We lease surgical equipment to dental clinics, service it ourselves and pay for its repairs. We want a mobile robot for dental implant surgery: an arm with a dental handpiece, on a cart with a display.

1. Volume and price: 200 a year, at about €40,000 each in parts and labour. You are a machining and welding shop that buys in castings and plastics. One-off tooling may cost €80,000 in all.
2. Work: drill along a path planned on a scan, within 1 mm at the tip, with up to 20 N of thrust. The mouth is up to 700 mm from the arm's base axis. The handpiece must be able to turn about the drill to clear cheeks and teeth.
3. Payload: 5 kg at the tool flange.
4. Drill: ISO 1797 latch shanks, up to 2,000 rpm and 0.8 N m.
5. Interfaces: tool flange ISO 9409-1-50-4-M6; arm foot on four M8 on a 132 mm circle, as on our test benches; display on VESA 75.
6. The handpiece is autoclaved after every patient. It must go back with the drill pointing as before, without recalibration.
7. The drill is a type BF applied part (IEC 60601-1). No fault in the arm may reach it.
8. Anyone nearby can stop everything. The arm must not fall if power is lost.
9. One person rolls it between rooms, through 900 mm doors and over 10 mm thresholds. Allow for a push of 480 N. Mass at most 150 kg.
10. It must not tip when pushed sideways with 220 N, 1.5 m above the floor (IEC 60601-1).
11. Supply: one 230 V outlet, at most 850 W.
12. Saline gets spilt on it daily, and it is wiped with disinfectant.
13. Our technician must be able to change any electrical unit in the cart, and any joint's electronics, at the clinic without taking the arm off.

## Design

**What the brief comes down to**

Three cases set the sizes. The arm must hold 5 kg far out. The cart must resist 220 N x 1.5 m = 330 N m of tipping. The tip must stay within 1 mm, so play in the joints matters more than strength.

Placing a drill and pointing it takes five axes. Turning the handpiece about the drill takes a sixth.

**Arm layout and two joint sizes**

A gantry over the chair would be stiffer, but it wouldn't roll through a door. I choose a jointed arm with 425 mm from shoulder to elbow and 392 mm from elbow to wrist. The wrist then reaches 817 mm, and the handpiece points on beyond it.

Six different joints would mean six sets of spares. Two sizes do: three large joints for base, shoulder and elbow, and three small ones for the wrist.

At full stretch with 5 kg I estimate 113 N m at the shoulder. A large joint gives 108 N m continuously and 150 N m at its peak. At the first wrist joint the lever of a payload centred on the flange is at most √(99.7² + 99.6²) = 141 mm, so it asks for 49 N x 0.141 m = 6.9 N m before the wrist's own weight. A small joint gives 11 and 28 N m.

**Gearing without play**

A good planetary reducer has about 3 arcminutes of play. At 817 mm that is 0.7 mm, most of the allowance. I use hollow strain wave gears of ratio 101 with crossed roller output bearings.

At 180 deg/s the large motor turns at 3,030 rpm. At the joint's peak it gives 150/101 = 1.5 N m before losses, against its own peak of 4.5 N m. An optical ring reads the rotor's angle, and a magnetic ring on the output tells which of the 101 turns it is in. Both are absolute, so after a stop the drill can back out along its axis with no homing move.

**Holding the arm when power goes**

A friction brake holds at any angle, but needs a larger magnet. I use a sprung pin that drops between the spokes of a star wheel on the rotor shaft, and needs only 3 W to lift.

A rigid catch would send shocks into the gear, so the wheel slips between two bronze washers under a 380 N disc spring. The washers touch it at a mean radius of 17.5 mm. Oily, at a friction of 0.12, it holds 2 x 0.12 x 380 x 0.0175 = 1.6 N m, or about 160 N m at the joint. The price is sag: the wheel may turn one spoke pitch of 30 degrees before it is caught, which is 0.3 degrees at the joint.

**Links, cables and seals**

At 200 robots a year, casting dies for the housing shapes would use up most of the tooling money, and milling from solid would waste metal and hours. The housings and the elbow are sand cast in A356, with cores for their hollows, and machined only where something fits. The two caps, at 600 a year each, earn injection moulds.

The links are drawn 6061 tube. The upper one is 86 x 3 mm. At its bored ends 150 N m gives 150,000/14,270 = 10.5 MPa, and about three times that beside the dowel holes, against a yield of 276, so size here buys stiffness.

Cables outside the arm would snag and be hard to wipe. The 48 V pair and the data pair run through the hollow joints as loose cores, which wind round each other over up to ±360 degrees. A slip ring in each joint would cost more and wear. Of the arm's cables, only the handpiece's hangs free, in a 1.6 m loop; the arm pulls its ends at most 1.26 m apart.

**Keeping the arm's faults from the drill**

A 14 mm plate of phenolic laminate parts the tool from the flange. One screw through both would bridge it, so four M6 screws hold the plate to the flange and three M5 hold the tool to the plate. The M6 heads end 4.5 mm below the tool, and the M5 heads 4 mm above the flange. Both dowels end blind.

**Putting the handpiece back**

A plain clamp would lose the drill's direction each time. A stainless collar bonded to the handpiece fits a 23 mm bore, and its slot takes a 3 mm key pin. Held to H7, the slot is 3.02 to 3.03 mm wide, and its play on the pin stays under 0.05 mm. It acts at 11.5 mm radius and the drill's tip lies 18 mm off the axis, so the tip moves by less than 0.05 x 18/11.5 = 0.08 mm. A ring nut draws the collar's flange against the sleeve. The 20:1 handpiece and its motor are bought.

**Keeping the cart upright**

The cart's shells are 480 mm wide at the foot. Castors under them could pivot at most about 195 mm from the middle. Swivelled inward they stand 30 mm further in, and I estimate the centre of gravity 12 mm off centre. That leaves 153 mm, so 330 N m would need 2,160 N of weight, or 220 kg. The mass limit rules that out.

So the castors stand on outriggers, 660 mm apart both ways. The shortest arm becomes 288 mm, and at the 138 kg counted under 9, 1,354 N x 0.288 m = 390 N m. With the arm stretched to the rear only 317 N m would be left, 13 too few. So a steel plate of 260 x 245 x 20 mm, 10 kg, is screwed under the middle of the base plate as ballast, and adds 98 N x 0.3 m = 29 N m. The outriggers are 90 x 12 mm, in one with the base plate. If two castors carry everything, with the ballast, 726 N at about 200 mm from the root gives 726 x 200/2,160 = 67 MPa, against a yield of 235 for S235.

Two plates and a shelf on square-tube posts make the frame, laser cut, sawn and welded. The push handle is welded to a lug behind. Two pedal floor locks steady the cart at work.

**Covers, spills and getting inside**

Injection moulds for parts this large don't fit the tooling money. The top cover and the two end shells are vacuum formed in 3 mm ABS; the flat panels are laser cut. The shells rise 6 mm behind the cover's skirt, so spills run off outside. A silicone boot seals the arm's foot, and an eave sheds drips past the mains inlet.

The panels and the nose shell drop clear of the skirt and come away with the arm in place. The units then slide out at the nose. At a joint, three or four screws free the cap, and all plugs sit on top of the board.

**Stopping and supply**

Stop buttons on the front, the rear and the foot pedal work a two-channel chain. It cuts the mains to the drill's driver at once, brakes the arm under power, drops the pins and opens the 48 V supply.

**Order of assembly**

Each joint is built and calibrated on the bench. The frame gets its castors, ballast, units, tail shell and top cover. Foot, base and shoulder go in through the cover's well as one piece, then the panels and the nose shell follow. The other joints and tubes are added outwards, with caps on last. The tool is fitted and its tip calibrated.

To lift the arm out, two of its four foot screws need the shoulder turned aside.

**Check against the brief**

The model that follows still lacks the friction brakes asked for under 8 and the anodising asked for under 12, and can't be released without them.

1. Price and tooling: not costed. Sand castings, formed covers and shared joints serve both, but quotes must be set against the €40,000 and the €80,000 before release.
2. Accuracy of 1 mm: to be tested. I estimate that the cart rocks at 7.5 Hz on its tyres, and that 20 N of thrust at 700 mm moves the tip by 0.3 mm in the shoulder's gear alone. The give of the other gears, the links and the cart has yet to be added up against the 1 mm. Reach: met, 817 mm at the wrist, with the handpiece pointing outward. Turning about the drill: the sixth axis gives it; how far at 700 mm is to be tested.
3. Payload of 5 kg: missed at full stretch, where the estimate is 5 % over the shoulder's continuous torque and the cart could tip. The controller keeps 5 kg within 80 % of the stretch, at about 0.8 x 113 = 90 N m. Is that enough for the buyer? Payload and thrust put 49 + 20 = 69 N on the force sensor, too much for a 50 N range, so it is a 100 N one, which reads more coarsely.
4. Drill: the chuck is bored for the 2.35 mm latch shank. Speed and torque are each met by the bought set; both at once would take 168 W, and the motor gives 120. Do the clinics need them together?
5. Interfaces: met, with four M6 on 50 mm at the tool flange, four M8 on 132 mm at the foot and four M4 on a 75 mm square at the display.
6. Return after the autoclave: met, as the key slot lets the drill's tip move by less than 0.08 mm and the collar's play in its bore by 0.054 at most, together under 0.14 of the 1 mm. The epoxy's life is to be tested.
7. Insulation: 4 mm over the surface at the screws, 3 mm through laminate at the tool's dowel; to be tested by voltage.
8. Stop and power loss: missed. Each of the three buttons stops all drives, but whether everyone at the chair can reach one is to be tested. The brakes hold, with about 160 N m against 113 at the shoulder, but the shoulder alone may let the wrist sag by 0.0052 x 817 = 4.2 mm, and the elbow adds to that. This is the pin brake's weak spot. With the drill in a jaw it can injure, so friction brakes with a hand release must replace the pins in all six joints; room and power for their magnets have to be worked out.
9. Moving: the frame comes to about 68 kg, the bought units, display and castors to 42, the arm to 20, covers and small parts to 8. That is 138 kg, and 148 with the ballast, so near the limit that the cart must be weighed with its new brakes. Width 846 mm over the castor pedals at the worst, met with the arm folded and the display swung in. In the handle, 480 N gives 31 MPa. Thresholds: missed from a standstill. To mount 10 mm, a 100 mm wheel takes √(50² - 40²)/40 = 0.75 of its load as push. With the ballast, and all the weight pushed onto the front axles, that is 0.75 x 1,452 = 1,089 N, but the cart tips about them at (390 + 29)/0.775 = 541 N. So it must be rolled over with a run, which is to be tested. Does that suit the clinics?
10. Tipping: not shown yet, as the sums pass by only 3 % and rest on estimates. With the arm drawn in, 390 N m passes even without the ballast. Stretched to the rear, the estimated arm of 234 mm gives 317 N m, and the ballast's 29 N m makes that 346 in the worst pose. With 5 kg at full stretch, about 0.9 m out, 49 N x 0.6 m = 29 N m comes off again and would leave 317, too little. So the controller keeps such a load within the 80 % under 3, where about 0.2 x 113 = 23 N m comes back and makes 340. Both 346 and 340 lie so close to 330 that a tilt test must confirm them. If it fails, the outriggers must grow: front to rear the doors don't limit them, and across they leave 27 mm a side.
11. Supply: open until the draw is measured, as the efficiencies are estimates; if it is too high, the control box's limit must come down further. At the control box's full 12 A the arm takes 576, the drill driver 150, and computer, display and fans 130, together 856 W before the losses in box and transformer. So the box's limit is set to 8 A, which slows the loaded arm. At an estimated 90 % efficiency the arm then draws 8 x 48/0.9 = 427 W. With the other 280 that is 707 W, and with a tenth lost in transformer and backup unit 707/0.9 = 786 W. The battery's charger must be held to the 64 W left over.
12. Spills and disinfectant: to be tested on seals, plastics and paint. Saline would pit the bare aluminium of foot, tubes and tool, so it must be anodised, which isn't in the model yet.
13. Repair: met, but at a joint one plug's contacts must be drawn before the board lifts off.

The display is set by hand and nothing senses it, so the controller keeps the arm out of the space behind the deck in which it moves, and stops on contact elsewhere.

design.py (build123d, millimetres) builds the pieces and their assembly, and ends with product, the parts list, where each made piece names the folder of its shop programs. Its other words: bodies: what moves as one, the first standing still; joins: how the copies of a body hold; joints: a tree, each at 0 in the pose drawn; couples: gears, screws, belts and cables; cables: drawn only; order: each copy with the way it comes from, and how far; show: about six seconds of the product at work; beside: lies by the product; yearly: how many are made in a year; spec: the ratings, loads, sizes and flows of such a product; drives: what moves each axis; tools: tool points with their payload; tolerances: datums, sizes and fits that matter, by piece. Part 1 of 4:

FILE: design.py
"""Dental implant surgery robot: a six-axis arm with a contra-angle handpiece, on a cart with a display."""
import functools
import math
from collections import namedtuple

from build123d import *


# ---------------------------------------------------------------- general sizes
LEAD = 0.5  # lead-in chamfer of bores and spigots
FIT = 0.04  # play of a spigot, off its diameter
CLOSE = 0.01  # play of the pilots that centre a rotor, off their diameter
SEAT_PRESS = 0.01  # a bearing seat on a shaft is this much over its size, about k5
BOND = 0.1  # glue line, on the diameter
PITCH = {2: 0.4, 2.5: 0.45, 3: 0.5, 4: 0.7, 5: 0.8, 6: 1, 8: 1.25, 10: 1.5, 12: 1.75}
CLEAR = {2: 2.4, 2.5: 2.9, 3: 3.4, 4: 4.5, 5: 5.5, 6: 6.6, 8: 9}
HEAD = {2: 3.8, 2.5: 4.5, 3: 5.5, 4: 7, 5: 8.5, 6: 10, 8: 13}  # ISO 4762
SUNK_HEAD = 2.24  # ISO 10642: head over thread
SUNK = 0.2  # a radial screw's head lies this far under the band
SEAM_KEY = 6  # one radial screw stands so many degrees off the even step, so that a seam goes together one way only

# ---------------------------------------------------------------- the arm
UPPER_ARM, FOREARM = 425, 392.2
SHOULDER_HEIGHT, ELBOW_OFFSET, WRIST_OFFSET, WRIST_PITCH, TOOL_REACH = 162.5, 131.2, 126.7, 99.7, 99.6
POSE = (7, 54, 39, 135, -121, 29)
RATIO, JOINT_SPEED, TURNS, ELBOW_LIMIT = 101, 180, 360, 160
RIM_SLANT = 20  # the caps sit on a slant
GASKET, GASKET_GAP, BAND_WALL, SEAM_GAP = 2, 1.35, 1.5, 0.3  # the foam gasket is squeezed by a third
BOARD = 1.6
PLUG_GAP = 2  # between the encoder rings and the board, for the readers


class Large:
    """J1 to J3. z runs from the seam at the output to the cap; the neck points along +x."""
    name = "Large"
    body, neck, axis, reach, blend = 118, 116, 63.4, 74.4, 8
    rim, cap_top, cap_crown, cap_edge, cap_wall, cap_bead = 102, 132, 113, 10, 2.4, 5
    cap_slope, cap_angles, scallop = 4, (48, 126, -126, -48), 8
    band, slide = 14, 2.5
    foam, slide_ring = (2, 1.3), 1.5  # the foam ring, free and fitted, presses the slide ring onto the housing
    socket, socket_depth, socket_play, throat = 104, 12, 0.08, 100
    radial, radial_count = (4, 12), 10  # under the band
    web, dish, pilot, out_circle, out_screw, out_count = 6, 86, 32, 48, (8, 16), 8  # output flange
    gear, race, spline, gear_flange, gear_back = 107, 86, 66, 22, 34  # strain wave gear of size 25
    gear_circle, gear_screw, gear_count, wave_width, gear_pilot = 96, (5, 25), 10, 13, 80
    plate, bearing, bearing_name, ring, seal = 5, (25, 37, 7), "6805", 1.9, (32, 4)
    stator, stack, winding, rotor = (85, 53), (51, 69), 4, (52, 28)
    floor, register, room, rear_plate, rear_seat = 76, 82, 110, 106, 71.5
    preload_strip, preload_waves, preload_force = 0.45, 4, 195  # the bearings' wave spring holds the rotor against the wave generator's thrust
    shaft_end, shaft_bore, shaft_top, flat, tube = 22, 19, 98, 0.4, (17, 2)
    inner_seal = 21, 29, 4  # in the output flange, on the rotor shaft's nose: bore, outside, width
    star, star_root, star_at, star_thick, spoke, spokes = 56, 38, 84, 2, 3.5, 12
    clutch = 36, 0.8, 1.7, 1.3  # disc spring: across, thick, free, fitted; 380 N
    washer, land = 2, 2  # the star wheel slips between two such lands at 1.6 N m if oily (friction 0.12) and 2.7 if dry (0.2): 162 to 270 N m at the joint
    pin, pin_circle, brake_angle, coil, brake_foot, brake_screw = 4, 50, 180, 12, (37, 19, 2), (3, 8)
    encoder, inner_encoder = 36, 25
    spacer, spacer_flats, spacer_circle, spacer_length = 3, 5.5, 96, (25, 15)
    board, board_hole, lead_hole, lead_angle = 104, 16, (36, 7), 90
    window = (45, 22, 55, 94)  # the harness's way from the neck: inner x, width, from z, to z
    core, riser, bus_at = 2.1, 48.5, (22.5, 36)  # the bus's cores, where leads rise past the board, and where its two plugs stand
    bus_plug, motor_plug, brake_plug = (8, 16, 13), (8, 13, 12), (5, 7, 7)
    wire, bus_amps, power_pin = 2, 15, (1.5, 4.2)  # the motor's leads, and the pins' holes and pitch
    rated, peak, gear_grams, stator_grams, rotor_grams = 108, 150, (680, 430, 170), 440, 150
    gear_name = "strain wave reducer size 25, ratio 101, hollow, with crossed roller bearing"
    motor_name = "frameless servo motor 85 x 18, three-phase 48 V, 1.6 N m rated, 4.5 N m peak"
    brake_name = "pin brake solenoid 12 V 3 W, spring applied, 1.6 N m at the star wheel"


class Small:
    """J4 to J6."""
    name = "Small"
    body, neck, axis, reach, blend = 76, 75, 52, WRIST_PITCH - 52, 5
    rim, cap_top, cap_crown, cap_edge, cap_wall, cap_bead = 76.5, 107, 73, 7, 2, 3.5
    cap_slope, cap_angles, scallop = 0, (60, 180, -60), 6.5
    band, slide = 9, 1
    foam, slide_ring = (1.5, 1), 0.5
    socket, socket_depth, socket_play, throat = 66, 8, 0.06, 62
    radial, radial_count = (2.5, 8), 8  # under the band
    web, dish, pilot, out_circle, out_screw, out_count = 3.5, 54, 23, 33, (4, 10), 8  # output flange
    gear, race, spline, gear_flange, gear_back = 69, 54, 40, 16, 24  # strain wave gear of size 14
    gear_circle, gear_screw, gear_count, wave_width, gear_pilot = 61, (3, 18), 8, 9, 52
    plate, bearing, bearing_name, ring, seal = 4, (17, 26, 5), "6803", 1.45, (23, 3)
    stator, stack, winding, rotor = (50, 31), (38, 52), 3.5, (30, 19.5)
    floor, register, room, rear_plate, rear_seat = 58, 47, 69, 66, 54.5
    preload_strip, preload_waves, preload_force = 0.4, 3, 95
    shaft_end, shaft_bore, shaft_top, flat, tube = 15, 12, 74, 0.4, (10, 1.5)
    inner_seal = 14, 20, 3
    star, star_root, star_at, star_thick, spoke, spokes = 35, 26, 64, 1.5, 2.5, 10
    clutch = 24, 0.5, 1, 0.8  # 104 N
    washer, land = 1.5, 1.5  # 0.29 to 0.49 N m: 30 to 49 N m at the joint
    pin, pin_circle, brake_angle, coil, brake_foot, brake_screw = 3, 32, 120, 8, (25, 13, 1.5), (2, 5)
    encoder, inner_encoder = 23, 16.5
    spacer, spacer_flats, spacer_circle, spacer_length = 2.5, 4.5, 59, (20, 15)
    board, board_hole, lead_hole, lead_angle = 66, 9, (21, 4), -120
    window = (27, 14, 45, 72)
    core, riser, bus_at = 1.8, 30, (18.5, 20.5)
    bus_plug, motor_plug, brake_plug = (6, 12, 12), (6, 10, 9), (4, 6, 6)
    wire, bus_amps, power_pin = 1.2, 13, (1.3, 3.3)
    rated, peak, gear_grams, stator_grams, rotor_grams = 11, 28, (210, 110, 45), 120, 40
    gear_name = "strain wave reducer size 14, ratio 101, hollow, with crossed roller bearing"
    motor_name = "frameless servo motor 50 x 14, three-phase 48 V, 0.4 N m rated, 1.1 N m peak"
    brake_name = "pin brake solenoid 12 V 2 W, spring applied, 0.29 N m at the star wheel"


class ElbowNeck(Large):
    """The elbow's narrower neck, which takes the forearm."""
    name = "Elbow"
    neck, reach = 95, 77
    socket, throat, dish = 83, 79, 65


PRELOAD, PRELOAD_FREE, PRELOAD_TURNS = 1.2, 3, 2  # the bearings' wave spring: fitted and free height, and its nested turns
NUT_PITCH = 0.75  # the threads of the encoder rings
RING_LIP, PILOT_RING, LINER = 1.5, (3, 2), 0.5  # the output ring's lip, the width and height of the gear's pilot, and the wall of the output tube's liner
WASHER_FLAT, WASHER_PLAY, WASHER_RELIEF = 0.6, 0.1, 0.2  # two flats on the rotor shaft drive the friction washers, which are hollowed inside their lands
BUSH_PRESS, BUSH_BORE, JOURNAL = 0.05, 0.14, 0.04  # the tube bush is over its seat and over the tube's size, the journal under it: 0.13 of play once pressed in
WAVE_BOND, BRAKE_LEAD = 0.025, 1  # retaining compound under the wave generator, on the diameter, and the brake's leads
for s in (Large, Small, ElbowNeck):
    s.groove, s.groove_length, s.nose = s.neck - 2 * BAND_WALL, s.band - s.slide, s.foam[1] + s.slide_ring
    s.band_bore = round(s.groove * 0.978, 1)  # the band is stretched into its groove
    s.gear_face, s.gear_seat = s.slide + 0.5, s.gear_back + s.plate
    s.plate_top = s.floor + s.plate
    s.board_at = s.plate_top + s.spacer_length[0]
    s.cap_seat = s.board_at + BOARD + s.spacer_length[1]
    s.ring_top, s.shaft_tip = s.board_at - PLUG_GAP, s.gear_back - 0.5 - s.wave_width
    s.tube_end, s.clutch_seat, s.bend = s.ring_top - RING_LIP, s.star_at - s.washer, 3 * s.core + 0.5
    s.pilot_top = s.shaft_tip - 1.5
    s.seal_floor = s.pilot_top - s.inner_seal[2]
    s.shaft_nose, s.spring_seat = s.seal_floor + 1, s.star_at + s.star_thick + s.washer

LONG_NECK = WRIST_OFFSET - Small.axis
ELBOW_AXIS, ELBOW_WALLS = ELBOW_OFFSET - Large.axis, (8, 5.5, 4.5, 4.5, 4.5, 5.5, 8)
UPPER_TUBE, FORE_TUBE, TUBE_WALL, TUBE_LAP, TUBE_SKIM = 86, 75, 3, 22, 0.3
TUBE_PIN, UPPER_PIN_ANGLE, FORE_PIN_ANGLE = (4, 6), 180, 270  # a dowel at each end of a tube clocks its fitting
UPPER_FLARE, ELBOW_FLARE, WRIST_FLARE = (3, 15), (1.5, 9), (2, 0)  # rim and cone of each tube fitting
UPPER_SPAN, FORE_SPAN = UPPER_ARM - 2 * Large.reach, FOREARM - ElbowNeck.reach - Small.reach
UPPER_LENGTH = UPPER_SPAN - 2 * (Large.slide + sum(UPPER_FLARE))
FORE_LENGTH = FORE_SPAN - Large.slide - sum(ELBOW_FLARE) - Small.slide - sum(WRIST_FLARE)
FOOT, FOOT_PLATE, FOOT_CIRCLE, FOOT_HOLE, FOOT_PIN, FOOT_SLOT = 151, 12, 132, 8.5, 8, 10
FOOT_HEIGHT = SHOULDER_HEIGHT - Large.axis

# ---------------------------------------------------------------- wrist 3 and the tool: z = 0 on the flange's face
FLANGE, FLANGE_CIRCLE, FLANGE_RECESS, FLANGE_PIN, FLANGE_THICK = 63, 50, 31.5, 6, 13  # ISO 9409-1-50-4-M6
RECESS_DEPTH, FLANGE_SHOWS, NOSE_CHAMFER = 6, 6.5, 4
WRIST_LENGTH = TOOL_REACH - Small.axis
SENSOR, SENSOR_CIRCLE, SENSOR_HUB, SENSOR_HUB_CIRCLE, SENSOR_WEB = 50, 38, 40, 20, (9, 13)
FLANGE_SEAL, SEAL_AT, SEAL_GROOVE = (60, 2.5), -9.8, 3.3  # the O-ring between flange and housing
SOCKET_AT, SOCKET_ANGLE = -19, 132  # the M8 tool socket; its stub stays 2 clear of the flange, which floats on the sensor
ADAPTER, ADAPTER_PILOT = 14, 3  # it insulates the tool from the arm
TOOL_SCREW, TOOL_SEAT, SCREW_WAY = (6, 10), 3.5, 10.5  # four screws hold the adapter on the flange, and are driven through the tool body; their heads lie 4.5 under it
BODY_SCREW, BODY_SEAT, BODY_SINK, BODY_ANGLES = (5, 16), 9, 9, (90, 180, 270)  # three others hold the tool body on the adapter; their heads lie 4 over the flange
TOOL_SLEEVE, BODY_SLEEVE = (8, 6.3), (7, 5.3)  # steel sleeves take the screws' preload off the laminate: outside, bore
ADAPTER_PIN, BODY_PIN, BODY_PIN_ANGLE = (FLANGE_PIN, 10), (3, 8), 22.5  # each dowel ends blind in the adapter
TOOL_BODY, TOOL_NOSE, TOOL_TAPER, TOOL_ROOM, TOOL_FLOOR = 58, 48, 7, 31.5, 10
BAR, BAR_WIDE, BAR_ROOT, BAR_LEAN, BAR_PINS = 12, 18, -6, 15, 12.6
BAR_PIN_DEPTH, BAR_SLOT = 6, (3.4, 3.02)  # one dowel stands in a hole of the bracket, the other in a short slot that points at it
BAR_HEEL, LEDGE_AT, LEDGE = 10, 92, (4, 6)  # the bar widens to its root; the ledge across its front: proud, high
MARKER_AT, MARKER_PITCH = (0, 76), 10  # thread and pin hole for the tracker's marker array, in the bar's far side
PAD_AT, PAD_SLANT, PAD_AHEAD = (8, 150), 35, 13  # the pad under the sleeve: its middle, and its angle to J6
VEE, VEE_DEPTH, VEE_GAP = 14, 3, 0.3  # the post's 90 degree tongue bears on the flanks of a slot across the pad, clear of its floor
POST_PIN, POST_PIN_AT, POST_PIN_OUT, PIN_SLOT = (3, 8), 6, 2.4, (4.5, 3.02)  # an off-centre dowel in that slot, and the short slot for it in the post
POST, POST_FOOT, POST_SPIGOT = 13, (18, 2.5), 9
SLEEVE, SLEEVE_AXIS, SLEEVE_ENDS, SLEEVE_THREAD = 27, 21, (-13, 38), (26, 0.75, 6)
RING_NUT, RING_NUT_ENDS, SPANNER_HOLE, SPANNER_ANGLES = 29, (34, 41), 2, (60, 150, 240, 330)
COLLAR, COLLAR_NOSE, COLLAR_FLANGE, COLLAR_PLAY = 23, 44, (25, 1.5), 0.02  # the handpiece's collar
KEY_PIN, KEY_AT, KEY_SLOT = (3, 4), 25, 3.02  # the sleeve's pin in the collar's slot sets the drill's direction
KEY_HOLE = 2.98  # reamed under the pin's size, as only its grip in the sleeve's wall keeps it in
MOTOR, MOTOR_FACE, MOTOR_TAIL, MOTOR_SCREW_AT = 21, 20, 22, 16
SHANK, TAPER_END, COUPLING = 15, COLLAR_NOSE + 2, (20, 14)  # the handpiece where it leaves the collar
KNOB, KNOB_HEIGHT, KNOB_STUD, KNOB_FLUTES, KNOB_COLLAR = 16, 13, (6, 20), 8, 3
KNOB_KEY = 5, 4  # its hexagon socket: across flats, deep; it is tightened to 2.4 N m
NECK_AT, NECK_BEND, NECK_LENGTH, DRILL_OUT = 78, 15, 36, 24

# ---------------------------------------------------------------- the cart: J1 stands on x = y = 0
MOUNT, DECK, SEAM, SKIN, TAPER = 810, 897, 825, 3, 3.5
LAP = 6  # shells and panels rise so far behind the cover's skirt, which sheds spills outside them; they have no joggle, so the skirt stands a wall proud
PLAN = ((-210, -198, 115), (185, -198, 320), (282, -136, 50), (343, 0, 160))  # half the outline at the seam: x, y, radius
COVER_ROWS = ((765, -12, -3, 0), (833, -3, 0, 10), (864, 5, 2, 16), (915, 24, 1, 0))  # z, drawn in all round, further at the tail, and further still at its tip
SEAM_LINE = ((222, SEAM, 40), (270, 786, 25), (355, 814, 0))  # the seam dips round the tail: x, z, radius
DECK_LINE = ((219, DECK, 20), (246, 870, 20), (340, 908, 0))
COVER_EDGE, PANEL = 7, 204
RECESS, RECESS_AT, RECESS_DEEP, RECESS_LEAN = 52, 839, 2, 13  # the floor of the shallow recess over the rating plate, from the panel's face; its sides slope at 45 degrees
WELL, WELL_FLOOR, WELL_HOLE, WELL_CIRCLE = 212, 883, 156, 190  # the hole, which lets the arm out with its foot
BOOT, BOOT_BORE, BOOT_HEIGHT, BOOT_PRESS = 174, 113, 14, 0.6  # the seal over that hole
PAD = ((116, -42, 30), (138, -84, 25), (197, -97, 18), (197, 119, 18), (70, 119, 16), (116, 35, 60))
PAD_TOP, PAD_SLOPE, PAD_DRAFT = 904, -2, 10  # the raised pad beside the arm: height at y = 0; the shoulder sweeps 4 above its rear edge
TRAY, TRAY_AT, TRAY_FLOOR = (62, 150), 243, 863
LABEL, LABEL_AT, LABEL_THICK = (96, 88), 761, 0.8
BASE_AT, BASE_THICK, SHELF_AT, SHELF_THICK, TOP_THICK = 125, 12, 610, 8, 12
PLATE_EDGE = 0.5  # chamfer round the base plate and the arm plate, whose outriggers and lug stand out of the shells
POSTS, POST_TUBE = tuple((x, y) for x in (-110, 150) for y in (-152, 152)), (40, 3)
TOP_PLATE = ((-145, -182, 15), (-100, -194, 30), (105, -194, 30), (175, -182, 15), (265, -75, 30))  # half of it; its sides back the panels
CABLE_HOLE = 40
LUG, LUG_END = 76, 355  # the arm plate reaches through the rear panel to carry the display and the push handle
LUG_SEAL, LUG_SEAL_AT = 10, 194  # a foam dam across the lug, under the cover's skirt
HANDLE, HANDLE_AT, HANDLE_TUBE, HANDLE_BEND, HANDLE_END = 400, 335, (30, 3), 60, 60  # a bow whose ends turn towards the cart
CASTORS = tuple((x, y) for x in (-300, 360) for y in (-330, 330))
OUTRIGGER, OUTRIGGER_ROOT, OUTRIGGER_ANGLE, OUTRIGGER_FILLET = 90, 260, 45, 6  # the base plate's arms for the castors point at the posts
NOTCH, NOTCH_RUN = (OUTRIGGER + 2 * OUTRIGGER_FILLET + 4, BASE_THICK + LAP + 2), 140  # in the shells' skirts, for the outriggers; it runs out at the shell's edge
CLEAT, CLEAT_SCREW = (24, 30), 20  # on the base plate, for the tail shell's screws over the notches
CASTOR_WHEEL, CASTOR_TRAIL, CASTOR_PLATE, CASTOR_HOLES = 100, 30, 80, 60
STEADIES = (30, -194), (30, 194)  # floor locks, set and freed by foot
BALLAST, BALLAST_AT, BALLAST_HOLES = (260, 245, 20), (30, 0), (180, 160)  # 10 kg under the base plate, midway between the castors and clear of the control box's screws
Unit = namedtuple("Unit", "size at on")
CONTROL_BOX = Unit((460, 254, 449), (45, 0), BASE_AT + BASE_THICK)
COMPUTER = Unit((200, 100, 80), (-70, -72), SHELF_AT + SHELF_THICK)
BATTERY = Unit((210, 110, 130), (-70, 72), SHELF_AT + SHELF_THICK)
TRANSFORMER = Unit((160, 160, 90), (120, -47), SHELF_AT + SHELF_THICK)  # clear of the post's weld
CONSOLE = Unit((150, 90, 70), (140, 82), SHELF_AT + SHELF_THICK)
STOP_RELAY = Unit((56, 64, 110), (248, 92), SHELF_AT + SHELF_THICK)
UNIT_CORNER, UNIT_FOOT = 20, 3  # the units on the shelf are screwed down from above by their corners
FAN, FAN_HOLES, FANS = 80, 71.5, ((0, 260), (0, 680))  # on the rear panel: one blows in under the shelf, one out above it
FAN_WAY, LOUVRE, LOUVRE_FRAME, LOUVRE_SLOT, LOUVRE_PITCH = 60, (63, 9), (84, 3), 5, 9  # the panel's opening, and the louvre over it
EAVE, EAVE_RISE, EAVE_AT = (76, 6, 10), 10, 18  # a gable over the mains inlet leads drips past it
STOP_AT, HOSE_AT, INLET_AT, INLET = (60, 750), (-65, 740), (-50, 175), (47, 28)  # on the rear panel
SWITCH_AT, DATA_AT = (66, 680), ((-10, 775), (-10, 748))  # on the rear panel: the main switch, and sockets for the tracker and for the scan
PUMP, PUMP_AT, PUMP_HOLES, PUMP_LEAD = (70, 90, 40), (-20, 520), 70, 10  # the saline pump is on the front panel, which has no air way and no mains
FRONT_STOP_AT, PEDAL_SOCKET_AT = (55, 675), (60, 175)  # on the front panel, on the surgeon's side
STOP_THREAD, SOCKET_THREAD, GLAND_THREAD, HOSE = 22, 14, 25, 17
SOCKET_GASKET = 1, 0.8  # free and fitted
RIB, RIB_AT, RIB_ENDS = (6, 20), 92, (147, 795)  # two ribs are bonded behind each panel
PEDAL_AT = (250, -520)
# The grey cable hangs before the front panel in a loop of 1.6 m from the handpiece to its first clip; the arm takes the two 1.26 m apart at the most. Place and heading
CABLE_LOOP = ((-30, -390, 560), (0.07, 0.08, -1)), ((-22, -380, 320), (0, 0, -1)), ((36, -334, 225), (1, 0.8, 0)), ((92, -288, 320), (0, 0.1, 1)), ((86, -250, 580), (-0.02, 0.16, 1))
TUBE_CLIPS = ((104, -185, 926), (0.25, 0.7, 1)), ((224, -20, 908), (0.75, 0.1, -1))  # on the grey cable, for the saline tube: place, and the cable's heading

# ---------------------------------------------------------------- the display and its support
COLUMN_FOOT, COLUMN_SLANT, COLUMN, HUB, HUB_AT, HUB_TOP = (10, 222), 50, (38, 30), 42, 182, 1056
LIFT_AT, LINK, LINK_LENGTH, LINK_HEADING, LINK_RISE = (-21, 39), 37, 220, 168, 37
LINK_SLOT, LINK_SLOT_AT, TILT_KNOB, TILT_KNOB_AT = (2, 16), 160, (16, 12), (20, 212)  # the gas spring's window on top of the link, and the knob that sets the tilt's friction
DISPLAY, DISPLAY_DROP, VESA = (400, 320, 23), 25, 75
DISPLAY_TURN, DISPLAY_TILT, DISPLAY_ROLL = 198.7, 13.5, 9


# ================================================================ helpers
Bore = namedtuple("Bore", "at d depth tap sink ream blind", defaults=(0, 0, False, False))  # it runs along -z of at
FLIP = Rot(180, 0, 0)


def through(at, d, depth, sink=0):
    return Bore(at, d, depth, sink=sink)


def tapped(at, d, depth, blind=True, sink=0):
    return Bore(at, round(d - PITCH[d], 2), depth, tap=d, sink=sink, blind=blind)


def reamed(at, d, depth, blind=False):
    return Bore(at, d, depth, ream=True, blind=blind)


def drill_depth(hole):
    """How far the drill's full diameter goes."""
    if not hole.blind:
        return hole.depth
    return hole.depth + (2.5 * PITCH[hole.tap] if hole.tap else 0.5 if hole.ream else 0)


def on_circle(d, z, angles, turn=Location()):
    """Places on a bolt circle; angles is a list, or a count that is spread evenly from half a step."""
    angles = [(k + 0.5) * 360 / angles for k in range(angles)] if isinstance(angles, int) else angles
    return [Rot(0, 0, a) * Pos(d / 2, 0, z) * turn for a in angles]


def radial(s, d):
    """Where the radial screws of a neck meet the diameter d, z pointing outward."""
    angles = [(k + 0.5) * 360 / s.radial_count + SEAM_KEY * (k == 0) for k in range(s.radial_count)]
    return on_circle(d, -s.groove_length / 2, angles, Rot(0, 90, 90))


def chamfered(points):
    """The corners (r, z) of a profile, with those that are given as (r, z, chamfer) broken."""
    out = []
    for k, (r, z, *size) in enumerate(points):
        for other in (points[k - 1], points[(k + 1) % len(points)]) if size else ():
            far = math.hypot(other[0] - r, other[1] - z)
            out.append((r + (other[0] - r) * size[0] / far, z + (other[1] - z) * size[0] / far))
        out += [] if size else [(r, z)]
    return [p for k, p in enumerate(out) if math.dist(p, out[k - 1]) > 1e-6]


def profile(points):
    """A half section in the XZ plane, to be revolved about Z."""
    with BuildSketch(Plane.XZ) as sketch:
        with BuildLine():
            Polyline(*chamfered(points), close=True)
        make_face()
    return sketch.sketch


def ring(outside, inside, z0, z1):
    return [(inside / 2, z0), (outside / 2, z0), (outside / 2, z1), (inside / 2, z1)]


def outline(corners, inset=0, plane=Plane.XY):
    """A face through anticlockwise corners (x, y, radius), moved inward by inset."""
    arcs = []
    for k, (x, y, radius) in enumerate(corners):
        here, before, after = (Vector(*corners[i % len(corners)][:2]) for i in (k, k - 1, k + 1))
        a, b = (here - before).normalized(), (after - here).normalized()
        left, turn = Vector(-a.Y - b.Y, a.X + b.X).normalized(), math.atan2(a.cross(b).Z, a.dot(b))
        corner = here + left * (inset / math.cos(turn / 2))
        radius = max(radius - math.copysign(1, turn) * inset, 0) if radius else 0
        run = radius * math.tan(abs(turn) / 2)
        arcs.append((corner - a * run, corner + left * math.copysign(radius / math.cos(turn / 2) - radius, turn), corner + b * run))
    edges = []
    for k, (start, middle, end) in enumerate(arcs):
        edges += [Edge.make_three_point_arc(start, middle, end)] if (end - start).length > 1e-6 else []
        edges.append(Edge.make_line(end, arcs[(k + 1) % len(arcs)][0]))
    return plane * Face(Wire(edges))


@functools.cache
def cutter(d, depth, tap, sink, ream, blind):
    """What a drill, with its tap, reamer or countersink, takes away."""
    r, end = (tap or d) / 2, drill_depth(Bore(None, d, depth, tap, sink, ream, blind))
    core = (d - 0.2 * ream) / 2
    mouth = [(sink / 2, 1), (sink / 2, 0), (r, r - sink / 2)] if sink else [(r, 1 - blind)]
    tip = [(core, -depth), (core, -end), (0, -end - core * math.tan(math.radians(31)))] if blind else [(0, -depth)]
    wire = Wire.make_polygon([(x, 0, z) for x, z in chamfered([(0, mouth[0][1]), *mouth, (r, -depth), *tip])])
    return Solid.revolve(Face(wire), 360, Axis.Z)


def drill(holes):
    for hole in holes:
        add(cutter(*hole[1:]).moved(hole.at), clean=False, mode=Mode.SUBTRACT)


def disc(d, z0, z1, mode=Mode.ADD, at=Location()):
    add(Solid.make_cylinder(d / 2, z1 - z0, Plane.XY.offset(z0)).moved(at), mode=mode)


def block(x, y, z, mode=Mode.ADD, at=Location()):
    add(Solid.make_box(x[1] - x[0], y[1] - y[0], z[1] - z[0], Plane((x[0], y[0], z[0]))).moved(at), mode=mode)


def both(size):
    return -size / 2, size / 2


def turned(points, holes=()):
    """A turned piece with its drilled holes."""
    with BuildPart() as part:
        revolve(profile(points), Axis.Z)
        if holes:
            drill(holes)
    return part.part


def point(place, *p):
    return tuple(round(v, 3) for v in (place * Pos(*p or (0, 0, 0))).position)


def way(place, *d):
    return tuple(round(v, 6) for v in (place * Pos(*d or (0, 0, 1))).position - place.position)


# ================================================================ housings and caps
def neck_place(s, reach=None):
    """The neck's face in a housing, z pointing out of it."""
    return Pos(reach or s.reach, 0, s.axis) * Rot(0, 90, 0)


def rim_plane(s, lift=0):
    return Plane(Pos(0, 0, s.rim) * Rot(0, -RIM_SLANT, 0)).offset(lift)


def neck_mouth(s):
    """A neck from its bore's floor, over its face, to the end of the band's groove."""
    return [(s.socket / 2, -s.socket_depth), (s.socket / 2, 0, LEAD), (s.groove / 2, 0), (s.groove / 2, -s.groove_length)]


def neck_holes(s, place=Location()):
    size = s.radial[0]
    return [through(place * at, CLEAR[size], (s.groove - s.socket) / 2 + 1, SUNK_HEAD * size + 2 * SUNK) for at in radial(s, s.groove)]


def neck_cut(s):
    """What is machined off a cast neck: the socket, the face and the band's groove."""
    far = s.neck / 2 + s.blend
    return [(0, -s.socket_depth), *neck_mouth(s), (far, -s.groove_length), (far, 20), (0, 20)]


@functools.cache
def housing_skin(s, reach):
    """Barrel and neck with the blend between them, longer than the housing at all three ends."""
    with BuildPart() as part:
        disc(s.body, -20, s.rim + s.body / 2)
        disc(s.neck, -reach, 20, at=neck_place(s, reach))
        fillet([e for e in part.edges() if e.geom_type not in (GeomType.LINE, GeomType.CIRCLE)], s.blend)
    return part.part


@functools.cache
def housing_hollow(s, reach):
    """What the core leaves as cast: the neck's throat, the room under the cap and the window between them."""
    x, width, z0, z1 = s.window
    with BuildPart() as part:
        disc(s.throat, -reach, 20, at=neck_place(s, reach))
        disc(s.body - 1, -20, s.rim + s.body / 2, Mode.SUBTRACT)
        disc(s.room - 3, s.floor + 2, s.rim + s.body / 2)
        extrude(outline([(-width / 2, z0, 4), (width / 2, z0, 4), (width / 2, z1, 4), (-width / 2, z1, 4)], 0, Plane.YZ.offset(x)), s.body / 2 + 2 - x)
    return part.part


def housing_bores(s):
    return [(0, -20), (s.body, -20), (s.body, s.nose), (s.gear / 2, s.nose, LEAD), (s.gear / 2, s.gear_seat), (s.stator[0] / 2, s.gear_seat, LEAD),
            (s.stator[0] / 2, s.stack[1]), (s.register / 2, s.stack[1]), (s.register / 2, s.floor, LEAD), (s.room / 2, s.floor), (s.room / 2, s.rim + s.body), (0, s.rim + s.body)]


def gear_seat_holes(s):
    size, length = s.gear_screw
    return [tapped(at, size, length - (s.gear_seat - s.gear_flange) + 2 * PITCH[size]) for at in on_circle(s.gear_circle, s.gear_seat, s.gear_count, FLIP)]


def floor_holes(s):
    return [tapped(at, s.spacer, 2 * s.spacer + 1) for at in on_circle(s.spacer_circle, s.floor, s.cap_angles)]


def make_housing(s, reach=None):
    reach = reach or s.reach
    with BuildPart() as part:
        add(housing_skin(s, reach))
        split(bisect_by=rim_plane(s), keep=Keep.BOTTOM)
        add(housing_hollow(s, reach), mode=Mode.SUBTRACT)
        revolve(profile(housing_bores(s)), Axis.Z, mode=Mode.SUBTRACT)
        add(turned(neck_cut(s)).moved(neck_place(s, reach)), mode=Mode.SUBTRACT)
        drill(gear_seat_holes(s) + floor_holes(s) + neck_holes(s, neck_place(s, reach)))
    return part.part


def make_long_housing():
    return make_housing(Small, LONG_NECK)


def slanted(d, plane):
    """The ellipse in which a plane that leans about y cuts a barrel of diameter d."""
    return Face(Wire([Edge.make_ellipse(d / 2 / plane.z_dir.Z, d / 2, plane)]))


@functools.cache
def cap_body(s, wall=0):
    """The cap's outside, or with a wall its inside, with the scallops for its screws."""
    top = Plane(Pos(0, 0, s.cap_top - wall) * Rot(0, -s.cap_slope, 0))
    with BuildPart() as part:
        loft([slanted(s.body - 2 * wall, rim_plane(s, GASKET_GAP - bool(wall))), slanted(s.cap_crown - 2 * wall, top)], ruled=True)
        fillet(part.faces().filter_by(GeomType.PLANE).sort_by(Axis.Z)[-1].edges(), s.cap_edge - wall)
        half, seat = s.scallop / 2 + 0.8 * wall, s.cap_seat + s.cap_wall - wall
        for at in on_circle(s.spacer_circle, 0, s.cap_angles):
            slot = [(-half, -0.9 * half, 0.85 * half), (20, -half - 2, 0), (20, half + 2, 0), (-half, 0.9 * half, 0.85 * half)]
            loft([outline(slot, -lean, Plane(at).offset(seat + rise)) for lean, rise in ((0, 0), (1, 20))], ruled=True, mode=Mode.SUBTRACT)
    return part.part


def cap_outside(s):
    low = rim_plane(s, GASKET_GAP)
    with BuildPart() as part:
        add(cap_body(s))
        loft([slanted(s.body + 2, low), slanted(s.body + 1.7, Plane(Pos(0, 0, s.cap_bead) * low.location))], ruled=True)  # the bead round the rim
    return part.part


def make_cap(s):
    with BuildPart() as part:
        add(cap_outside(s))
        add(cap_body(s, s.cap_wall), mode=Mode.SUBTRACT)
        drill([through(at, CLEAR[s.spacer], s.cap_wall + 1) for at in on_circle(s.spacer_circle, s.cap_seat + s.cap_wall, s.cap_angles)])
    return part.part


def make_gasket(s):
    stretch = 1 / math.cos(math.radians(RIM_SLANT))
    with BuildPart() as part:
        with BuildSketch():
            Ellipse(stretch * (s.body / 2 + 0.5), s.body / 2 + 0.5)
            Ellipse(stretch * s.room / 2, s.room / 2, mode=Mode.SUBTRACT)
        extrude(amount=GASKET)
    return part.part


def make_band(s):
    """Its bore is drawn as cut; it is stretched over the groove."""
    return turned(ring(s.neck, s.band_bore, -s.groove_length, s.slide))


def make_slide_ring(s):
    return turned(ring(s.groove, s.socket + 0.6, 0, s.slide_ring))


def make_foam_ring(s):
    return turned(ring(s.groove, s.socket + 0.6, 0, s.foam[0]))


# ================================================================ the inside of a joint
def spigot(s):
    """What enters a neck, from the dish's edge round to the spigot's outside."""
    return [(s.dish / 2, -s.socket_depth, LEAD), ((s.socket - s.socket_play) / 2, -s.socket_depth, LEAD)]


def spigot_holes(s):
    return [tapped(at, s.radial[0], (s.socket - s.dish) / 2 + 0.3, False) for at in radial(s, s.socket)]


def output_flange_profile(s):
    """Its pilot carries the inner seal, which shuts the gear's grease off from the rotor shaft's bore."""
    pilot, seat = (s.pilot - FIT) / 2, s.inner_seal[1] / 2
    return [(s.tube[0] / 2, s.gear_face - s.web, LEAD), (s.dish / 2, s.gear_face - s.web), *spigot(s), ((s.socket - s.socket_play) / 2, s.gear_face, LEAD),
            (pilot, s.gear_face), (pilot, s.pilot_top, LEAD), (seat, s.pilot_top, 0.3), (seat, s.seal_floor), (s.tube[0] / 2, s.seal_floor, 0.3)]


def output_flange_holes(s):
    return spigot_holes(s) + [through(at, CLEAR[s.out_screw[0]], s.web) for at in on_circle(s.out_circle, s.gear_face, s.out_count)]


def make_output_flange(s):
    return turned(output_flange_profile(s), output_flange_holes(s))


def bush_at(s):
    return s.shaft_top - 6.5


def output_tube_profile(s):
    out, bore, start = (s.tube[0] - BOND / 2) / 2, s.tube[0] / 2 - s.tube[1], s.gear_face - s.web
    stock, front, rear = s.tube[0] / 2 + 0.5, s.seal_floor, bush_at(s) - 1
    journal = (s.tube[0] - JOURNAL) / 2  # its end is threaded for the output encoder ring
    return [(bore, start, LEAD), (out, start, 0.3), (out, front), (stock, front), (stock, rear), (journal, rear), (journal, s.tube_end, 0.3), (bore, s.tube_end, LEAD)]


def make_output_tube(s):
    return turned(output_tube_profile(s))


def make_tube_liner(s):
    """It turns with the output tube, and keeps the bus off all metal from the flange to the top of the board."""
    out, start, end = s.tube[0] / 2 - s.tube[1] - BOND / 2, s.gear_face - s.web, s.board_at + BOARD
    return turned([(out - LINER, start - LINER, 0.3), (out + 2.5, start - LINER), (out + 2.5, start), (out, start), (out, end), (out - LINER, end, 0.2)])


def rotor_shaft_profile(s):
    end, seat, middle, bore = s.shaft_end / 2, (s.bearing[0] + SEAT_PRESS) / 2, s.rotor[1] / 2, s.shaft_bore / 2
    front, collar, nose = s.gear_seat + s.bearing[2], middle + 1.5, s.inner_seal[0] / 2
    return [(bore, s.shaft_nose, 0.2), (nose, s.shaft_nose, LEAD), (nose, s.shaft_tip - LEAD), (end, s.shaft_tip), (end, s.gear_back - 0.5), (seat, s.gear_back - 0.5, LEAD), (seat, front), (middle, front, 0.3),
            (middle, s.stack[1]), (collar, s.stack[1]), (collar, s.stack[1] + 2), (middle, s.stack[1] + 2), (middle, s.rear_seat), (seat, s.rear_seat),
            (seat, s.clutch_seat, 0.3), (end, s.clutch_seat), (end, s.shaft_top, 0.3), (bore, s.shaft_top, 0.3)]


def make_rotor_shaft(s):
    with BuildPart() as part:
        revolve(profile(rotor_shaft_profile(s)), Axis.Z)
        block((s.shaft_end / 2 - s.flat, s.shaft_end), both(s.shaft_end), (0, s.gear_back - 1.5), Mode.SUBTRACT)  # drives the wave generator
        for angle in (0, 180):
            block((s.shaft_end / 2 - WASHER_FLAT, s.shaft_end), both(s.shaft_end), (s.clutch_seat, s.shaft_top), Mode.SUBTRACT, Rot(0, 0, angle))  # drive the friction washers
    return part.part


def front_plate_profile(s):
    """Its raised ring enters the gear case, and centres the wave generator in the circular spline."""
    out, hub, top = (s.gear - CLOSE) / 2, s.bearing[1] / 2 + 3, s.gear_seat + s.bearing[2]
    pilot, inner, tip = (s.gear_pilot - CLOSE) / 2, s.gear_pilot / 2 - PILOT_RING[0], s.gear_back - PILOT_RING[1]
    return [(s.seal[0] / 2, s.gear_back, LEAD), (inner, s.gear_back), (inner, tip, 0.3), (pilot, tip, LEAD), (pilot, s.gear_back), (out, s.gear_back, LEAD), (out, s.gear_seat, LEAD),
            (hub, s.gear_seat), (hub, top, LEAD), (s.bearing[1] / 2, top, LEAD), (s.bearing[1] / 2, s.gear_seat), (s.seal[0] / 2, s.gear_seat)]


def front_plate_holes(s):
    return [through(at, CLEAR[s.gear_screw[0]], s.plate) for at in on_circle(s.gear_circle, s.gear_seat, s.gear_count)]


def make_front_plate(s):
    return turned(front_plate_profile(s), front_plate_holes(s))


def rear_plate_profile(s):
    pilot, hub, seat = (s.register - CLOSE) / 2, s.bearing[1] / 2 + 2, s.rear_seat + s.bearing[2] + PRELOAD
    return [(s.bearing[1] / 2, s.rear_seat, LEAD), (hub, s.rear_seat), (hub, s.floor - 2), (pilot, s.floor - 2, LEAD), (pilot, s.floor), (s.rear_plate / 2, s.floor, 0.3),
            (s.rear_plate / 2, s.plate_top, 0.3), (s.seal[0] / 2, s.plate_top, 0.3), (s.seal[0] / 2, seat), (s.bearing[1] / 2, seat)]


def brake_screws(s, z):
    return [Rot(0, 0, s.brake_angle) * Pos(s.brake_foot[0], y, z) for y in both(s.brake_foot[1])]


def rear_plate_holes(s):
    deep = s.plate + 2
    return [*(through(at, CLEAR[s.spacer], s.plate) for at in on_circle(s.spacer_circle, s.plate_top, s.cap_angles)),
            *(tapped(at, s.brake_screw[0], deep if s.brake_foot[0] < s.register / 2 else s.plate, False) for at in brake_screws(s, s.plate_top)),
            *(through(at, s.lead_hole[1], deep) for at in on_circle(2 * s.lead_hole[0], s.plate_top, [s.lead_angle]))]


def plate_notch(s):
    """The harness's notch in the rear plate."""
    x, width = s.window[:2]
    return [(x - 1, -width / 2, 3.5), (s.body, -width / 2, 0), (s.body, width / 2, 0), (x - 1, width / 2, 3.5)]


def make_rear_plate(s):
    with BuildPart() as part:
        revolve(profile(rear_plate_profile(s)), Axis.Z)
        extrude(outline(plate_notch(s), 0, Plane.XY.offset(s.floor)), s.plate, mode=Mode.SUBTRACT)
        drill(rear_plate_holes(s))
    return part.part


def make_star_wheel(s):
    with BuildPart() as part:
        with BuildSketch() as sketch:
            for k in range(s.spokes // 2):
                Rectangle(s.star, s.spoke, rotation=s.brake_angle + (k + 0.5) * 360 / s.spokes)
            Circle(s.star_root / 2)
            fillet(sketch.vertices(), 1)
            Circle(s.shaft_end / 2 + 0.15, mode=Mode.SUBTRACT)
        extrude(amount=s.star_thick)
    return part.part


def land_bore(s):
    return s.clutch[0] + 1 - 2 * s.land


def make_friction_washer(s):
    """It is keyed to the rotor shaft, and only the land at its rim touches the star wheel."""
    with BuildPart() as part:
        with BuildSketch():
            Circle(s.shaft_end / 2 + 0.15)
            Rectangle(s.shaft_end - 2 * (WASHER_FLAT - WASHER_PLAY), s.clutch[0], mode=Mode.INTERSECT)
        bore = extrude(amount=s.washer, mode=Mode.PRIVATE)
        disc(s.clutch[0] + 1, 0, s.washer)
        disc(land_bore(s), s.washer - WASHER_RELIEF, s.washer, Mode.SUBTRACT)
        add(bore, mode=Mode.SUBTRACT)
    return part.part


def power_pins(s, plug):
    """Along the plug: the three phases, or the bus's plus and minus."""
    return [k * s.power_pin[1] for k in ((-1, 0, 1) if plug == "motor" else (-1.3, -0.3))]


def lead_ways(s):
    """The frames in which the bus from the neck and the leads of motor and brake run along x, and the width that each takes."""
    return {"neck": (Location(), 3 * s.core), "motor": (Rot(0, 0, s.lead_angle), 3 * s.wire), "brake": (Rot(0, 0, s.brake_angle) * Pos(0, s.coil / 2 + 4, 0), 2 * BRAKE_LEAD)}


def board_face(s):
    """The leads come up through notches in its edge."""
    with BuildSketch() as sketch:
        Circle(s.board / 2)
        Circle(s.board_hole / 2, mode=Mode.SUBTRACT)
        for place, width in lead_ways(s).values():
            with Locations(place * Pos(s.riser - 2, 0)):
                RectangleRounded(20, width + 2, 1.2, align=(Align.MIN, Align.CENTER), mode=Mode.SUBTRACT)
    return sketch.sketch


def make_board(s):
    with BuildPart() as part:
        with BuildSketch():
            add(board_face(s))
            with Locations(*on_circle(s.spacer_circle, 0, s.cap_angles)):
                Circle(s.spacer / 2 + 0.1, mode=Mode.SUBTRACT)
            with Locations(*(point(plug_places(s)[plug], 0, y, 0)[:2] for plug in ("tube", "neck", "motor") for y in power_pins(s, plug))):
                Circle(s.power_pin[0] / 2, mode=Mode.SUBTRACT)
        extrude(amount=BOARD)
    return part.part


def plug_places(s):
    """All on top of the board, where a finger reaches them with the cap off: the bus from the output tube and from the neck, the motor and the brake."""
    out = {"neck": s.bus_at[1], "motor": s.lead_hole[0], "brake": s.riser - 4 * BRAKE_LEAD - s.brake_plug[0] / 2}
    return {"tube": Rot(0, 0, 180) * Pos(s.bus_at[0], 0, BOARD), **{name: place * Pos(out[name], 0, BOARD) for name, (place, _) in lead_ways(s).items()}}


def make_plug(size):
    """A latching plug in its header, with the rib that keys it."""
    x, y, z = size
    with BuildPart() as part:
        block(both(x), both(y), (0, z / 2))
        block(both(x - 1), both(y - 1), (z / 2, z))
        block((0, x / 2), both(2), (z / 2, z - 1))
    return part.part


def gear_race(s):
    """Radius and height of the crossed rollers."""
    return s.spline / 2 + 1, (s.gear_face + s.shaft_tip) / 2


def make_gear_case(s):
    r, z = gear_race(s)
    inner, floor = s.gear_pilot / 2 - PILOT_RING[0] - 0.5, s.gear_back - PILOT_RING[1] - 0.3  # its centring recess
    points = [(r, s.gear_face + 1), (s.race / 2, s.gear_face + 1, LEAD), (s.race / 2, s.gear_flange), ((s.gear - FIT) / 2, s.gear_flange, LEAD), ((s.gear - FIT) / 2, s.gear_back, LEAD),
              (s.gear_pilot / 2, s.gear_back, 0.3), (s.gear_pilot / 2, floor), (inner, floor), (inner, s.gear_back), (r - 0.9, s.gear_back), (r - 0.9, s.shaft_tip + 1), (r, s.shaft_tip + 1), (r, z + 3), (r + 3, z), (r, z - 3)]
    return turned(points, [through(at, CLEAR[s.gear_screw[0]], s.gear_back - s.gear_flange) for at in on_circle(s.gear_circle, s.gear_back, s.gear_count)])


def gear_output_holes(s):
    size, length = s.out_screw
    return [tapped(at, size, length - s.web + 1) for at in on_circle(s.out_circle, s.gear_face, s.out_count, FLIP)]

def make_gear_output(s):
    """The inner ring of the crossed roller bearing with the flexible cup; no teeth or rollers are drawn"""
    r, z = gear_race(s)
    r, cup, back = r - 0.05, s.spline / 2, s.shaft_tip - 1
    points = [(s.pilot / 2, s.gear_face, LEAD), (r, s.gear_face), (r, z - 3), (r + 3, z), (r, z + 3), (r, back), (cup, back), (cup, s.gear_back - 1),
              (cup - 0.8, s.gear_back - 1), (cup - 0.8, back), (s.pilot / 2, back)]
    return turned(points, gear_output_holes(s))


def make_wave_generator(s):
    bore, top = s.shaft_end + WAVE_BOND, s.gear_back - 0.5
    with BuildPart() as part:
        disc(s.spline - 1.7, s.shaft_tip, top)
        revolve(profile(ring(s.spline * 0.7, bore + 6, s.shaft_tip, s.shaft_tip + s.wave_width / 2)), Axis.Z, mode=Mode.SUBTRACT)
        disc(bore, s.shaft_tip, top, Mode.SUBTRACT)
        block((bore / 2 - s.flat, bore / 2 + 1), both(bore / 2), (s.shaft_tip, top - 1.5))
    return part.part


def make_stator(s):
    out, bore, (z0, z1) = (s.stator[0] - BOND) / 2, s.stator[1] / 2, s.stack
    coil = s.register / 2 - 1
    return turned([(bore, z0), (bore + 1.5, z0), (bore + 1.5, z0 - s.winding, 1), (coil, z0 - s.winding, 1), (coil, z0), (out, z0), (out, z1),
                   (coil, z1), (coil, z1 + s.winding, 1), (bore + 1.5, z1 + s.winding, 1), (bore + 1.5, z1), (bore, z1)])


def make_rotor(s):
    return turned(ring(s.rotor[0], s.rotor[1] + BOND / 2, *s.stack))


def make_inner_ring(s):
    bore, land, width = s.bearing[0] / 2, s.bearing[0] / 2 + s.ring, s.bearing[2]
    return turned([(bore, 0, 0.3), (land, 0), (land, width / 2 - 1), (land - 0.6, width / 2), (land, width / 2 + 1), (land, width), (bore, width, 0.3)])


def make_outer_ring(s):
    """With the balls and shields."""
    _, out, width = s.bearing
    race, shield = out / 2 - s.ring, s.bearing[0] / 2 + s.ring + 0.05
    return turned([(race, 0), (out / 2, 0, 0.3), (out / 2, width, 0.3), (race, width), (race, width - 0.3), (shield, width - 0.3),
                   (shield, width / 2 + 1), (shield - 0.6, width / 2), (shield, width / 2 - 1), (shield, 0.3), (race, 0.3)])


def make_lip_seal(bore, outside, width):
    """Its open side, at z = 0, faces the grease."""
    out, lip = outside / 2 + 0.1, bore / 2 - 0.1
    return turned([(lip, 0), (lip + 1, 0), (lip + 1, width - 1), (out - 1, width - 1), (out - 1, 0), (out, 0), (out, width), (lip + 0.5, width), (lip, 1)])


def make_preload_spring(s):
    top = s.rear_seat + s.bearing[2]
    return turned(ring(s.bearing[1] - 0.4, s.bearing[1] - 2 * s.ring, top, top + PRELOAD))


def make_clutch_spring(s):
    """As fitted: its rim lies on the upper friction washer, its eye under the nut."""
    (across, thick, _, fitted), top, eye = s.clutch, s.spring_seat, s.shaft_end / 2 + 0.15
    return turned([(eye, top + fitted - thick), (across / 2, top), (across / 2, top + thick), (eye, top + fitted)])


def nut_at(s):
    return s.spring_seat + s.clutch[3]


def make_motor_encoder(s):
    """Its top face is a reflective absolute code, with no magnet. Its hub is the nut with which the clutch's slip torque is set on the bench, with two flats for a spanner."""
    bore, z0, cup = s.shaft_end / 2, nut_at(s), s.inner_encoder / 2 + 0.8
    with BuildPart() as part:
        revolve(profile([(bore, z0), (s.encoder / 2, z0), (s.encoder / 2, s.ring_top), (cup, s.ring_top), (cup, s.shaft_top), (bore, s.shaft_top)]), Axis.Z)
        for angle in (0, 180):
            block((s.encoder / 2 - 2, s.encoder), both(s.encoder), (z0 + 1, s.shaft_top), Mode.SUBTRACT, Rot(0, 0, angle))
    return part.part


def make_output_encoder(s):
    """The joint's only encoder magnet. It is screwed onto the tube's end until its lip seats, by a key in the lip's hexagon."""
    with BuildPart() as part:
        disc(s.inner_encoder, s.shaft_top + 1, s.ring_top)
        disc(s.tube[0], s.shaft_top + 1, s.tube_end, Mode.SUBTRACT)
        with BuildSketch(Plane.XY.offset(s.tube_end)):
            RegularPolygon(s.tube[0] / 2 - s.tube[1], 6, major_radius=False)
        extrude(amount=RING_LIP, mode=Mode.SUBTRACT)
    return part.part


def make_tube_bush(s):
    return turned(ring(s.shaft_bore + BUSH_PRESS, s.tube[0] + BUSH_BORE, bush_at(s), s.shaft_top - 0.5))


def make_lead_bush(s):
    """A grommet that keeps the motor's leads off the rear plate's edges."""
    r, under = s.lead_hole[1] / 2, s.floor - 2
    return turned([(r - 0.5, under - 0.4), (r + 0.4, under - 0.4), (r + 0.4, under), (r, under), (r, s.plate_top), (r + 1, s.plate_top), (r + 1, s.plate_top + 0.8), (r - 0.5, s.plate_top + 0.8, 0.3)])


def coil_bottom(s):
    return s.star_at + s.star_thick + 3


def make_brake_solenoid(s):
    x, pitch, thick = s.brake_foot
    at, half = Rot(0, 0, s.brake_angle), HEAD[s.brake_screw[0]] / 2 + 0.5
    with BuildPart() as part:
        block((x - half, x + half), both(pitch + 2 * half), (s.plate_top, s.plate_top + thick), at=at)
        block((x - half, x), both(s.coil - 2), (s.plate_top, s.ring_top - 1), at=at)
        block((s.pin_circle / 2, x), both(s.coil - 2), (coil_bottom(s), s.ring_top - 1), at=at)
        disc(s.coil, coil_bottom(s), s.ring_top - 1, at=at * Pos(s.pin_circle / 2, 0, 0))
        disc(s.pin + 0.1, coil_bottom(s), s.ring_top - 3, Mode.SUBTRACT, at * Pos(s.pin_circle / 2, 0, 0))
        disc(s.pin + 1.6, s.ring_top - 4 - s.star_thick, s.ring_top - 1.5, Mode.SUBTRACT, at * Pos(s.pin_circle / 2, 0, 0))
        drill([through(p, CLEAR[s.brake_screw[0]], thick) for p in brake_screws(s, s.plate_top + thick)])
    return part.part


def make_brake_pin(s):
    """Drawn lifted; without current its spring drops it between the star wheel's spokes."""
    at = Rot(0, 0, s.brake_angle) * Pos(s.pin_circle / 2, 0, 0)
    with BuildPart() as part:
        disc(s.pin, coil_bottom(s) - 2, s.ring_top - 1.5, at=at)
        disc(s.pin + 1.5, s.ring_top - 2.5, s.ring_top - 1.5, at=at)
    return part.part


def make_spacer(size, flats, length, stud):
    """A hexagon spacer, with a stud below and a thread above."""
    with BuildPart() as part:
        with BuildSketch():
            RegularPolygon(flats / 2, 6, major_radius=False, rotation=30)
        extrude(amount=length)
        disc(size, -stud, 0)
        disc(size, length - 3 * size, length, Mode.SUBTRACT)
    return part.part


# ================================================================ foot, tubes and elbow
def foot_profile():
    s = Large
    return [(s.throat / 2, 0, LEAD), (FOOT / 2, 0, LEAD), (FOOT / 2, FOOT_PLATE, 1), (s.neck / 2, FOOT_PLATE), (s.neck / 2, FOOT_HEIGHT - s.groove_length),
            *((r, z + FOOT_HEIGHT, *c) for r, z, *c in neck_mouth(s)[::-1]), (s.throat / 2, FOOT_HEIGHT - s.socket_depth)]


def foot_holes():
    return [*(through(at, FOOT_HOLE, FOOT_PLATE) for at in on_circle(FOOT_CIRCLE, 0, 4, FLIP)), reamed(Pos(FOOT_CIRCLE / 2, 0, 0) * FLIP, FOOT_PIN, FOOT_PLATE),
            *neck_holes(Large, Pos(0, 0, FOOT_HEIGHT) * Rot(0, 0, 180))]


def foot_slot():
    """For the second locating pin."""
    with BuildSketch() as sketch:
        with Locations((-FOOT_CIRCLE / 2, 0)):
            SlotOverall(FOOT_SLOT, FOOT_PIN)
    return sketch.sketch


def make_foot():
    with BuildPart() as part:
        revolve(profile(foot_profile()), Axis.Z)
        extrude(foot_slot(), FOOT_PLATE, mode=Mode.SUBTRACT)
        drill(foot_holes())
    return part.part


def tube_seat(tube):
    """The radius to which a tube's ends are bored."""
    return tube / 2 - TUBE_WALL + TUBE_SKIM


def tube_pin(r, z, angle):
    return Rot(0, 0, angle) * Pos(r, 0, z) * Rot(0, 90, 0)


def fitting_profile(kind):
    """A tube's end: a spigot for a neck, a flare, and a stub that is bonded into the tube."""
    s, tube, flare, _ = FITTINGS[kind]
    rim, top, stub = s.slide + flare[0], s.slide + sum(flare), tube_seat(tube) - BOND / 2
    bore = min(stub - 3, s.dish / 2)
    cone = [(s.neck / 2, rim), (tube / 2 + 1, top)] if flare[1] else [(s.neck / 2, rim)]
    inside = [(bore, top + TUBE_LAP, LEAD), (bore, top - 3), (s.dish / 2, 0)] if bore < s.dish / 2 else [(stub - 3, top + TUBE_LAP, LEAD), (stub - 3, top + 3), (bore, top)]
    return [*spigot(s), ((s.socket - s.socket_play) / 2, SEAM_GAP), (s.groove / 2, SEAM_GAP), (s.groove / 2, s.slide), (s.neck / 2, s.slide), *cone, (stub, top), (stub, top + TUBE_LAP, 1), *inside]


FITTINGS = {"upper": (Large, UPPER_TUBE, UPPER_FLARE, UPPER_PIN_ANGLE), "elbow": (ElbowNeck, FORE_TUBE, ELBOW_FLARE, FORE_PIN_ANGLE), "wrist": (Small, FORE_TUBE, WRIST_FLARE, FORE_PIN_ANGLE)}
TUBES = {"upper": (UPPER_TUBE, UPPER_LENGTH, UPPER_PIN_ANGLE), "fore": (FORE_TUBE, FORE_LENGTH, FORE_PIN_ANGLE)}


def fitting_holes(kind):
    """The seam's threads and the dowel's hole come from one jig."""
    s, tube, flare, angle = FITTINGS[kind]
    return [*spigot_holes(s), reamed(tube_pin(tube_seat(tube), s.slide + sum(flare) + TUBE_LAP / 2, angle), TUBE_PIN[0], TUBE_WALL + 0.5)]


def make_fitting(kind):
    return turned(fitting_profile(kind), fitting_holes(kind))


def tube_profile(kind):
    size, length, _ = TUBES[kind]
    out, seat, deep = size / 2, tube_seat(size), TUBE_LAP + 1
    return [(seat, 0, LEAD), (out, 0, 0.3), (out, length, 0.3), (seat, length, LEAD), (seat, length - deep), (out - TUBE_WALL, length - deep), (out - TUBE_WALL, deep), (seat, deep)]


def tube_holes(kind):
    """Both dowels stand on one line, which keeps the joints at the tube's ends parallel."""
    size, length, angle = TUBES[kind]
    return [reamed(tube_pin(size / 2, z, angle), TUBE_PIN[0], TUBE_WALL + 0.3) for z in (TUBE_LAP / 2, length - TUBE_LAP / 2)]


def make_tube(kind):
    return turned(tube_profile(kind), tube_holes(kind))


ELBOW_END = Pos(ElbowNeck.reach, 0, -ELBOW_AXIS) * Rot(0, 90, 0)


@functools.cache
def elbow_body(walls=(0,) * len(ELBOW_WALLS)):
    """The bend between the two necks, lofted through circles that fan about its inner corner, with a straight end on each."""
    z0, x1, sections = -Large.socket_depth - 1, ElbowNeck.reach - Large.socket_depth - 1, []
    for k, wall in enumerate(walls):
        turn = math.radians(90 * k / (len(walls) - 1))
        inner, outer = (Vector(x1 - (x1 - side * Large.neck / 2) * math.cos(turn), 0, z0 - (ELBOW_AXIS + z0 - side * ElbowNeck.neck / 2) * math.sin(turn)) for side in (1, -1))
        across = (inner - outer).normalized()
        plane = Plane((inner + outer) / 2, across, across.cross(Vector(0, 1, 0)))
        sections.append(Face(Wire([Edge.make_circle((inner - outer).length / 2 - wall, plane)])))
    with BuildPart() as part:
        loft(sections)
        extrude(sections[0], 33, dir=(0, 0, 1))
        extrude(sections[-1], 33, dir=(1, 0, 0))
    return part.part


def elbow_holes():
    return neck_holes(Large) + neck_holes(ElbowNeck, ELBOW_END)


def make_elbow():
    with BuildPart() as part:
        add(elbow_body())
        add(elbow_body(ELBOW_WALLS), mode=Mode.SUBTRACT)
        add([turned(neck_cut(Large)), turned(neck_cut(ElbowNeck)).moved(ELBOW_END)], mode=Mode.SUBTRACT)
        drill(elbow_holes())
    return part.part


# ================================================================ wrist 3: z = 0 on the flange's face
WRIST_SEAM = Pos(0, 0, -WRIST_LENGTH) * FLIP


def sensor_housing_profile():
    s, web = Small, [z - WRIST_LENGTH for z in SENSOR_WEB]
    return [(6, web[0], LEAD), (s.throat / 2, web[0]), (s.throat / 2, s.socket_depth - WRIST_LENGTH), *((r, -z - WRIST_LENGTH, *c) for r, z, *c in neck_mouth(s)),
            (s.body / 2, s.groove_length - WRIST_LENGTH), (s.body / 2, -FLANGE_SHOWS, NOSE_CHAMFER), (FLANGE / 2 + 0.5, -FLANGE_SHOWS, LEAD), (FLANGE / 2 + 0.5, web[1] + 1.5),
            (SENSOR / 2, web[1] + 1.5), (SENSOR / 2, web[1]), (6, web[1], LEAD)]


def socket_place(r):
    return Rot(0, 0, SOCKET_ANGLE) * Pos(r, 0, SOCKET_AT) * Rot(0, 90, 0)


def sensor_screws():
    return on_circle(SENSOR_CIRCLE, SENSOR_WEB[0] - WRIST_LENGTH, 6, FLIP)


def sensor_housing_holes():
    return [*neck_holes(Small, WRIST_SEAM), *(through(at, CLEAR[4], SENSOR_WEB[1] - SENSOR_WEB[0], SUNK_HEAD * 4) for at in sensor_screws()),
            tapped(socket_place(Small.body / 2), 8, (Small.body - FLANGE) / 2 + 0.5, False)]


def make_sensor_housing():
    return turned(sensor_housing_profile(), sensor_housing_holes())


def sensor_holes():
    return [*(tapped(at, 4, 7) for at in on_circle(SENSOR_CIRCLE, SENSOR_WEB[1] - WRIST_LENGTH, 6, FLIP)), *(tapped(at, 4, 8) for at in on_circle(SENSOR_HUB_CIRCLE, 1.5 - FLANGE_THICK, 6))]


def make_force_sensor():
    z0, out, hub = SENSOR_WEB[1] - WRIST_LENGTH, (SENSOR - FIT) / 2, (SENSOR_HUB - FIT) / 2
    return turned([(0, z0), (out, z0, LEAD), (out, -FLANGE_THICK - 1), (hub, -FLANGE_THICK - 1), (hub, 1.5 - FLANGE_THICK, LEAD), (0, 1.5 - FLANGE_THICK)], sensor_holes())
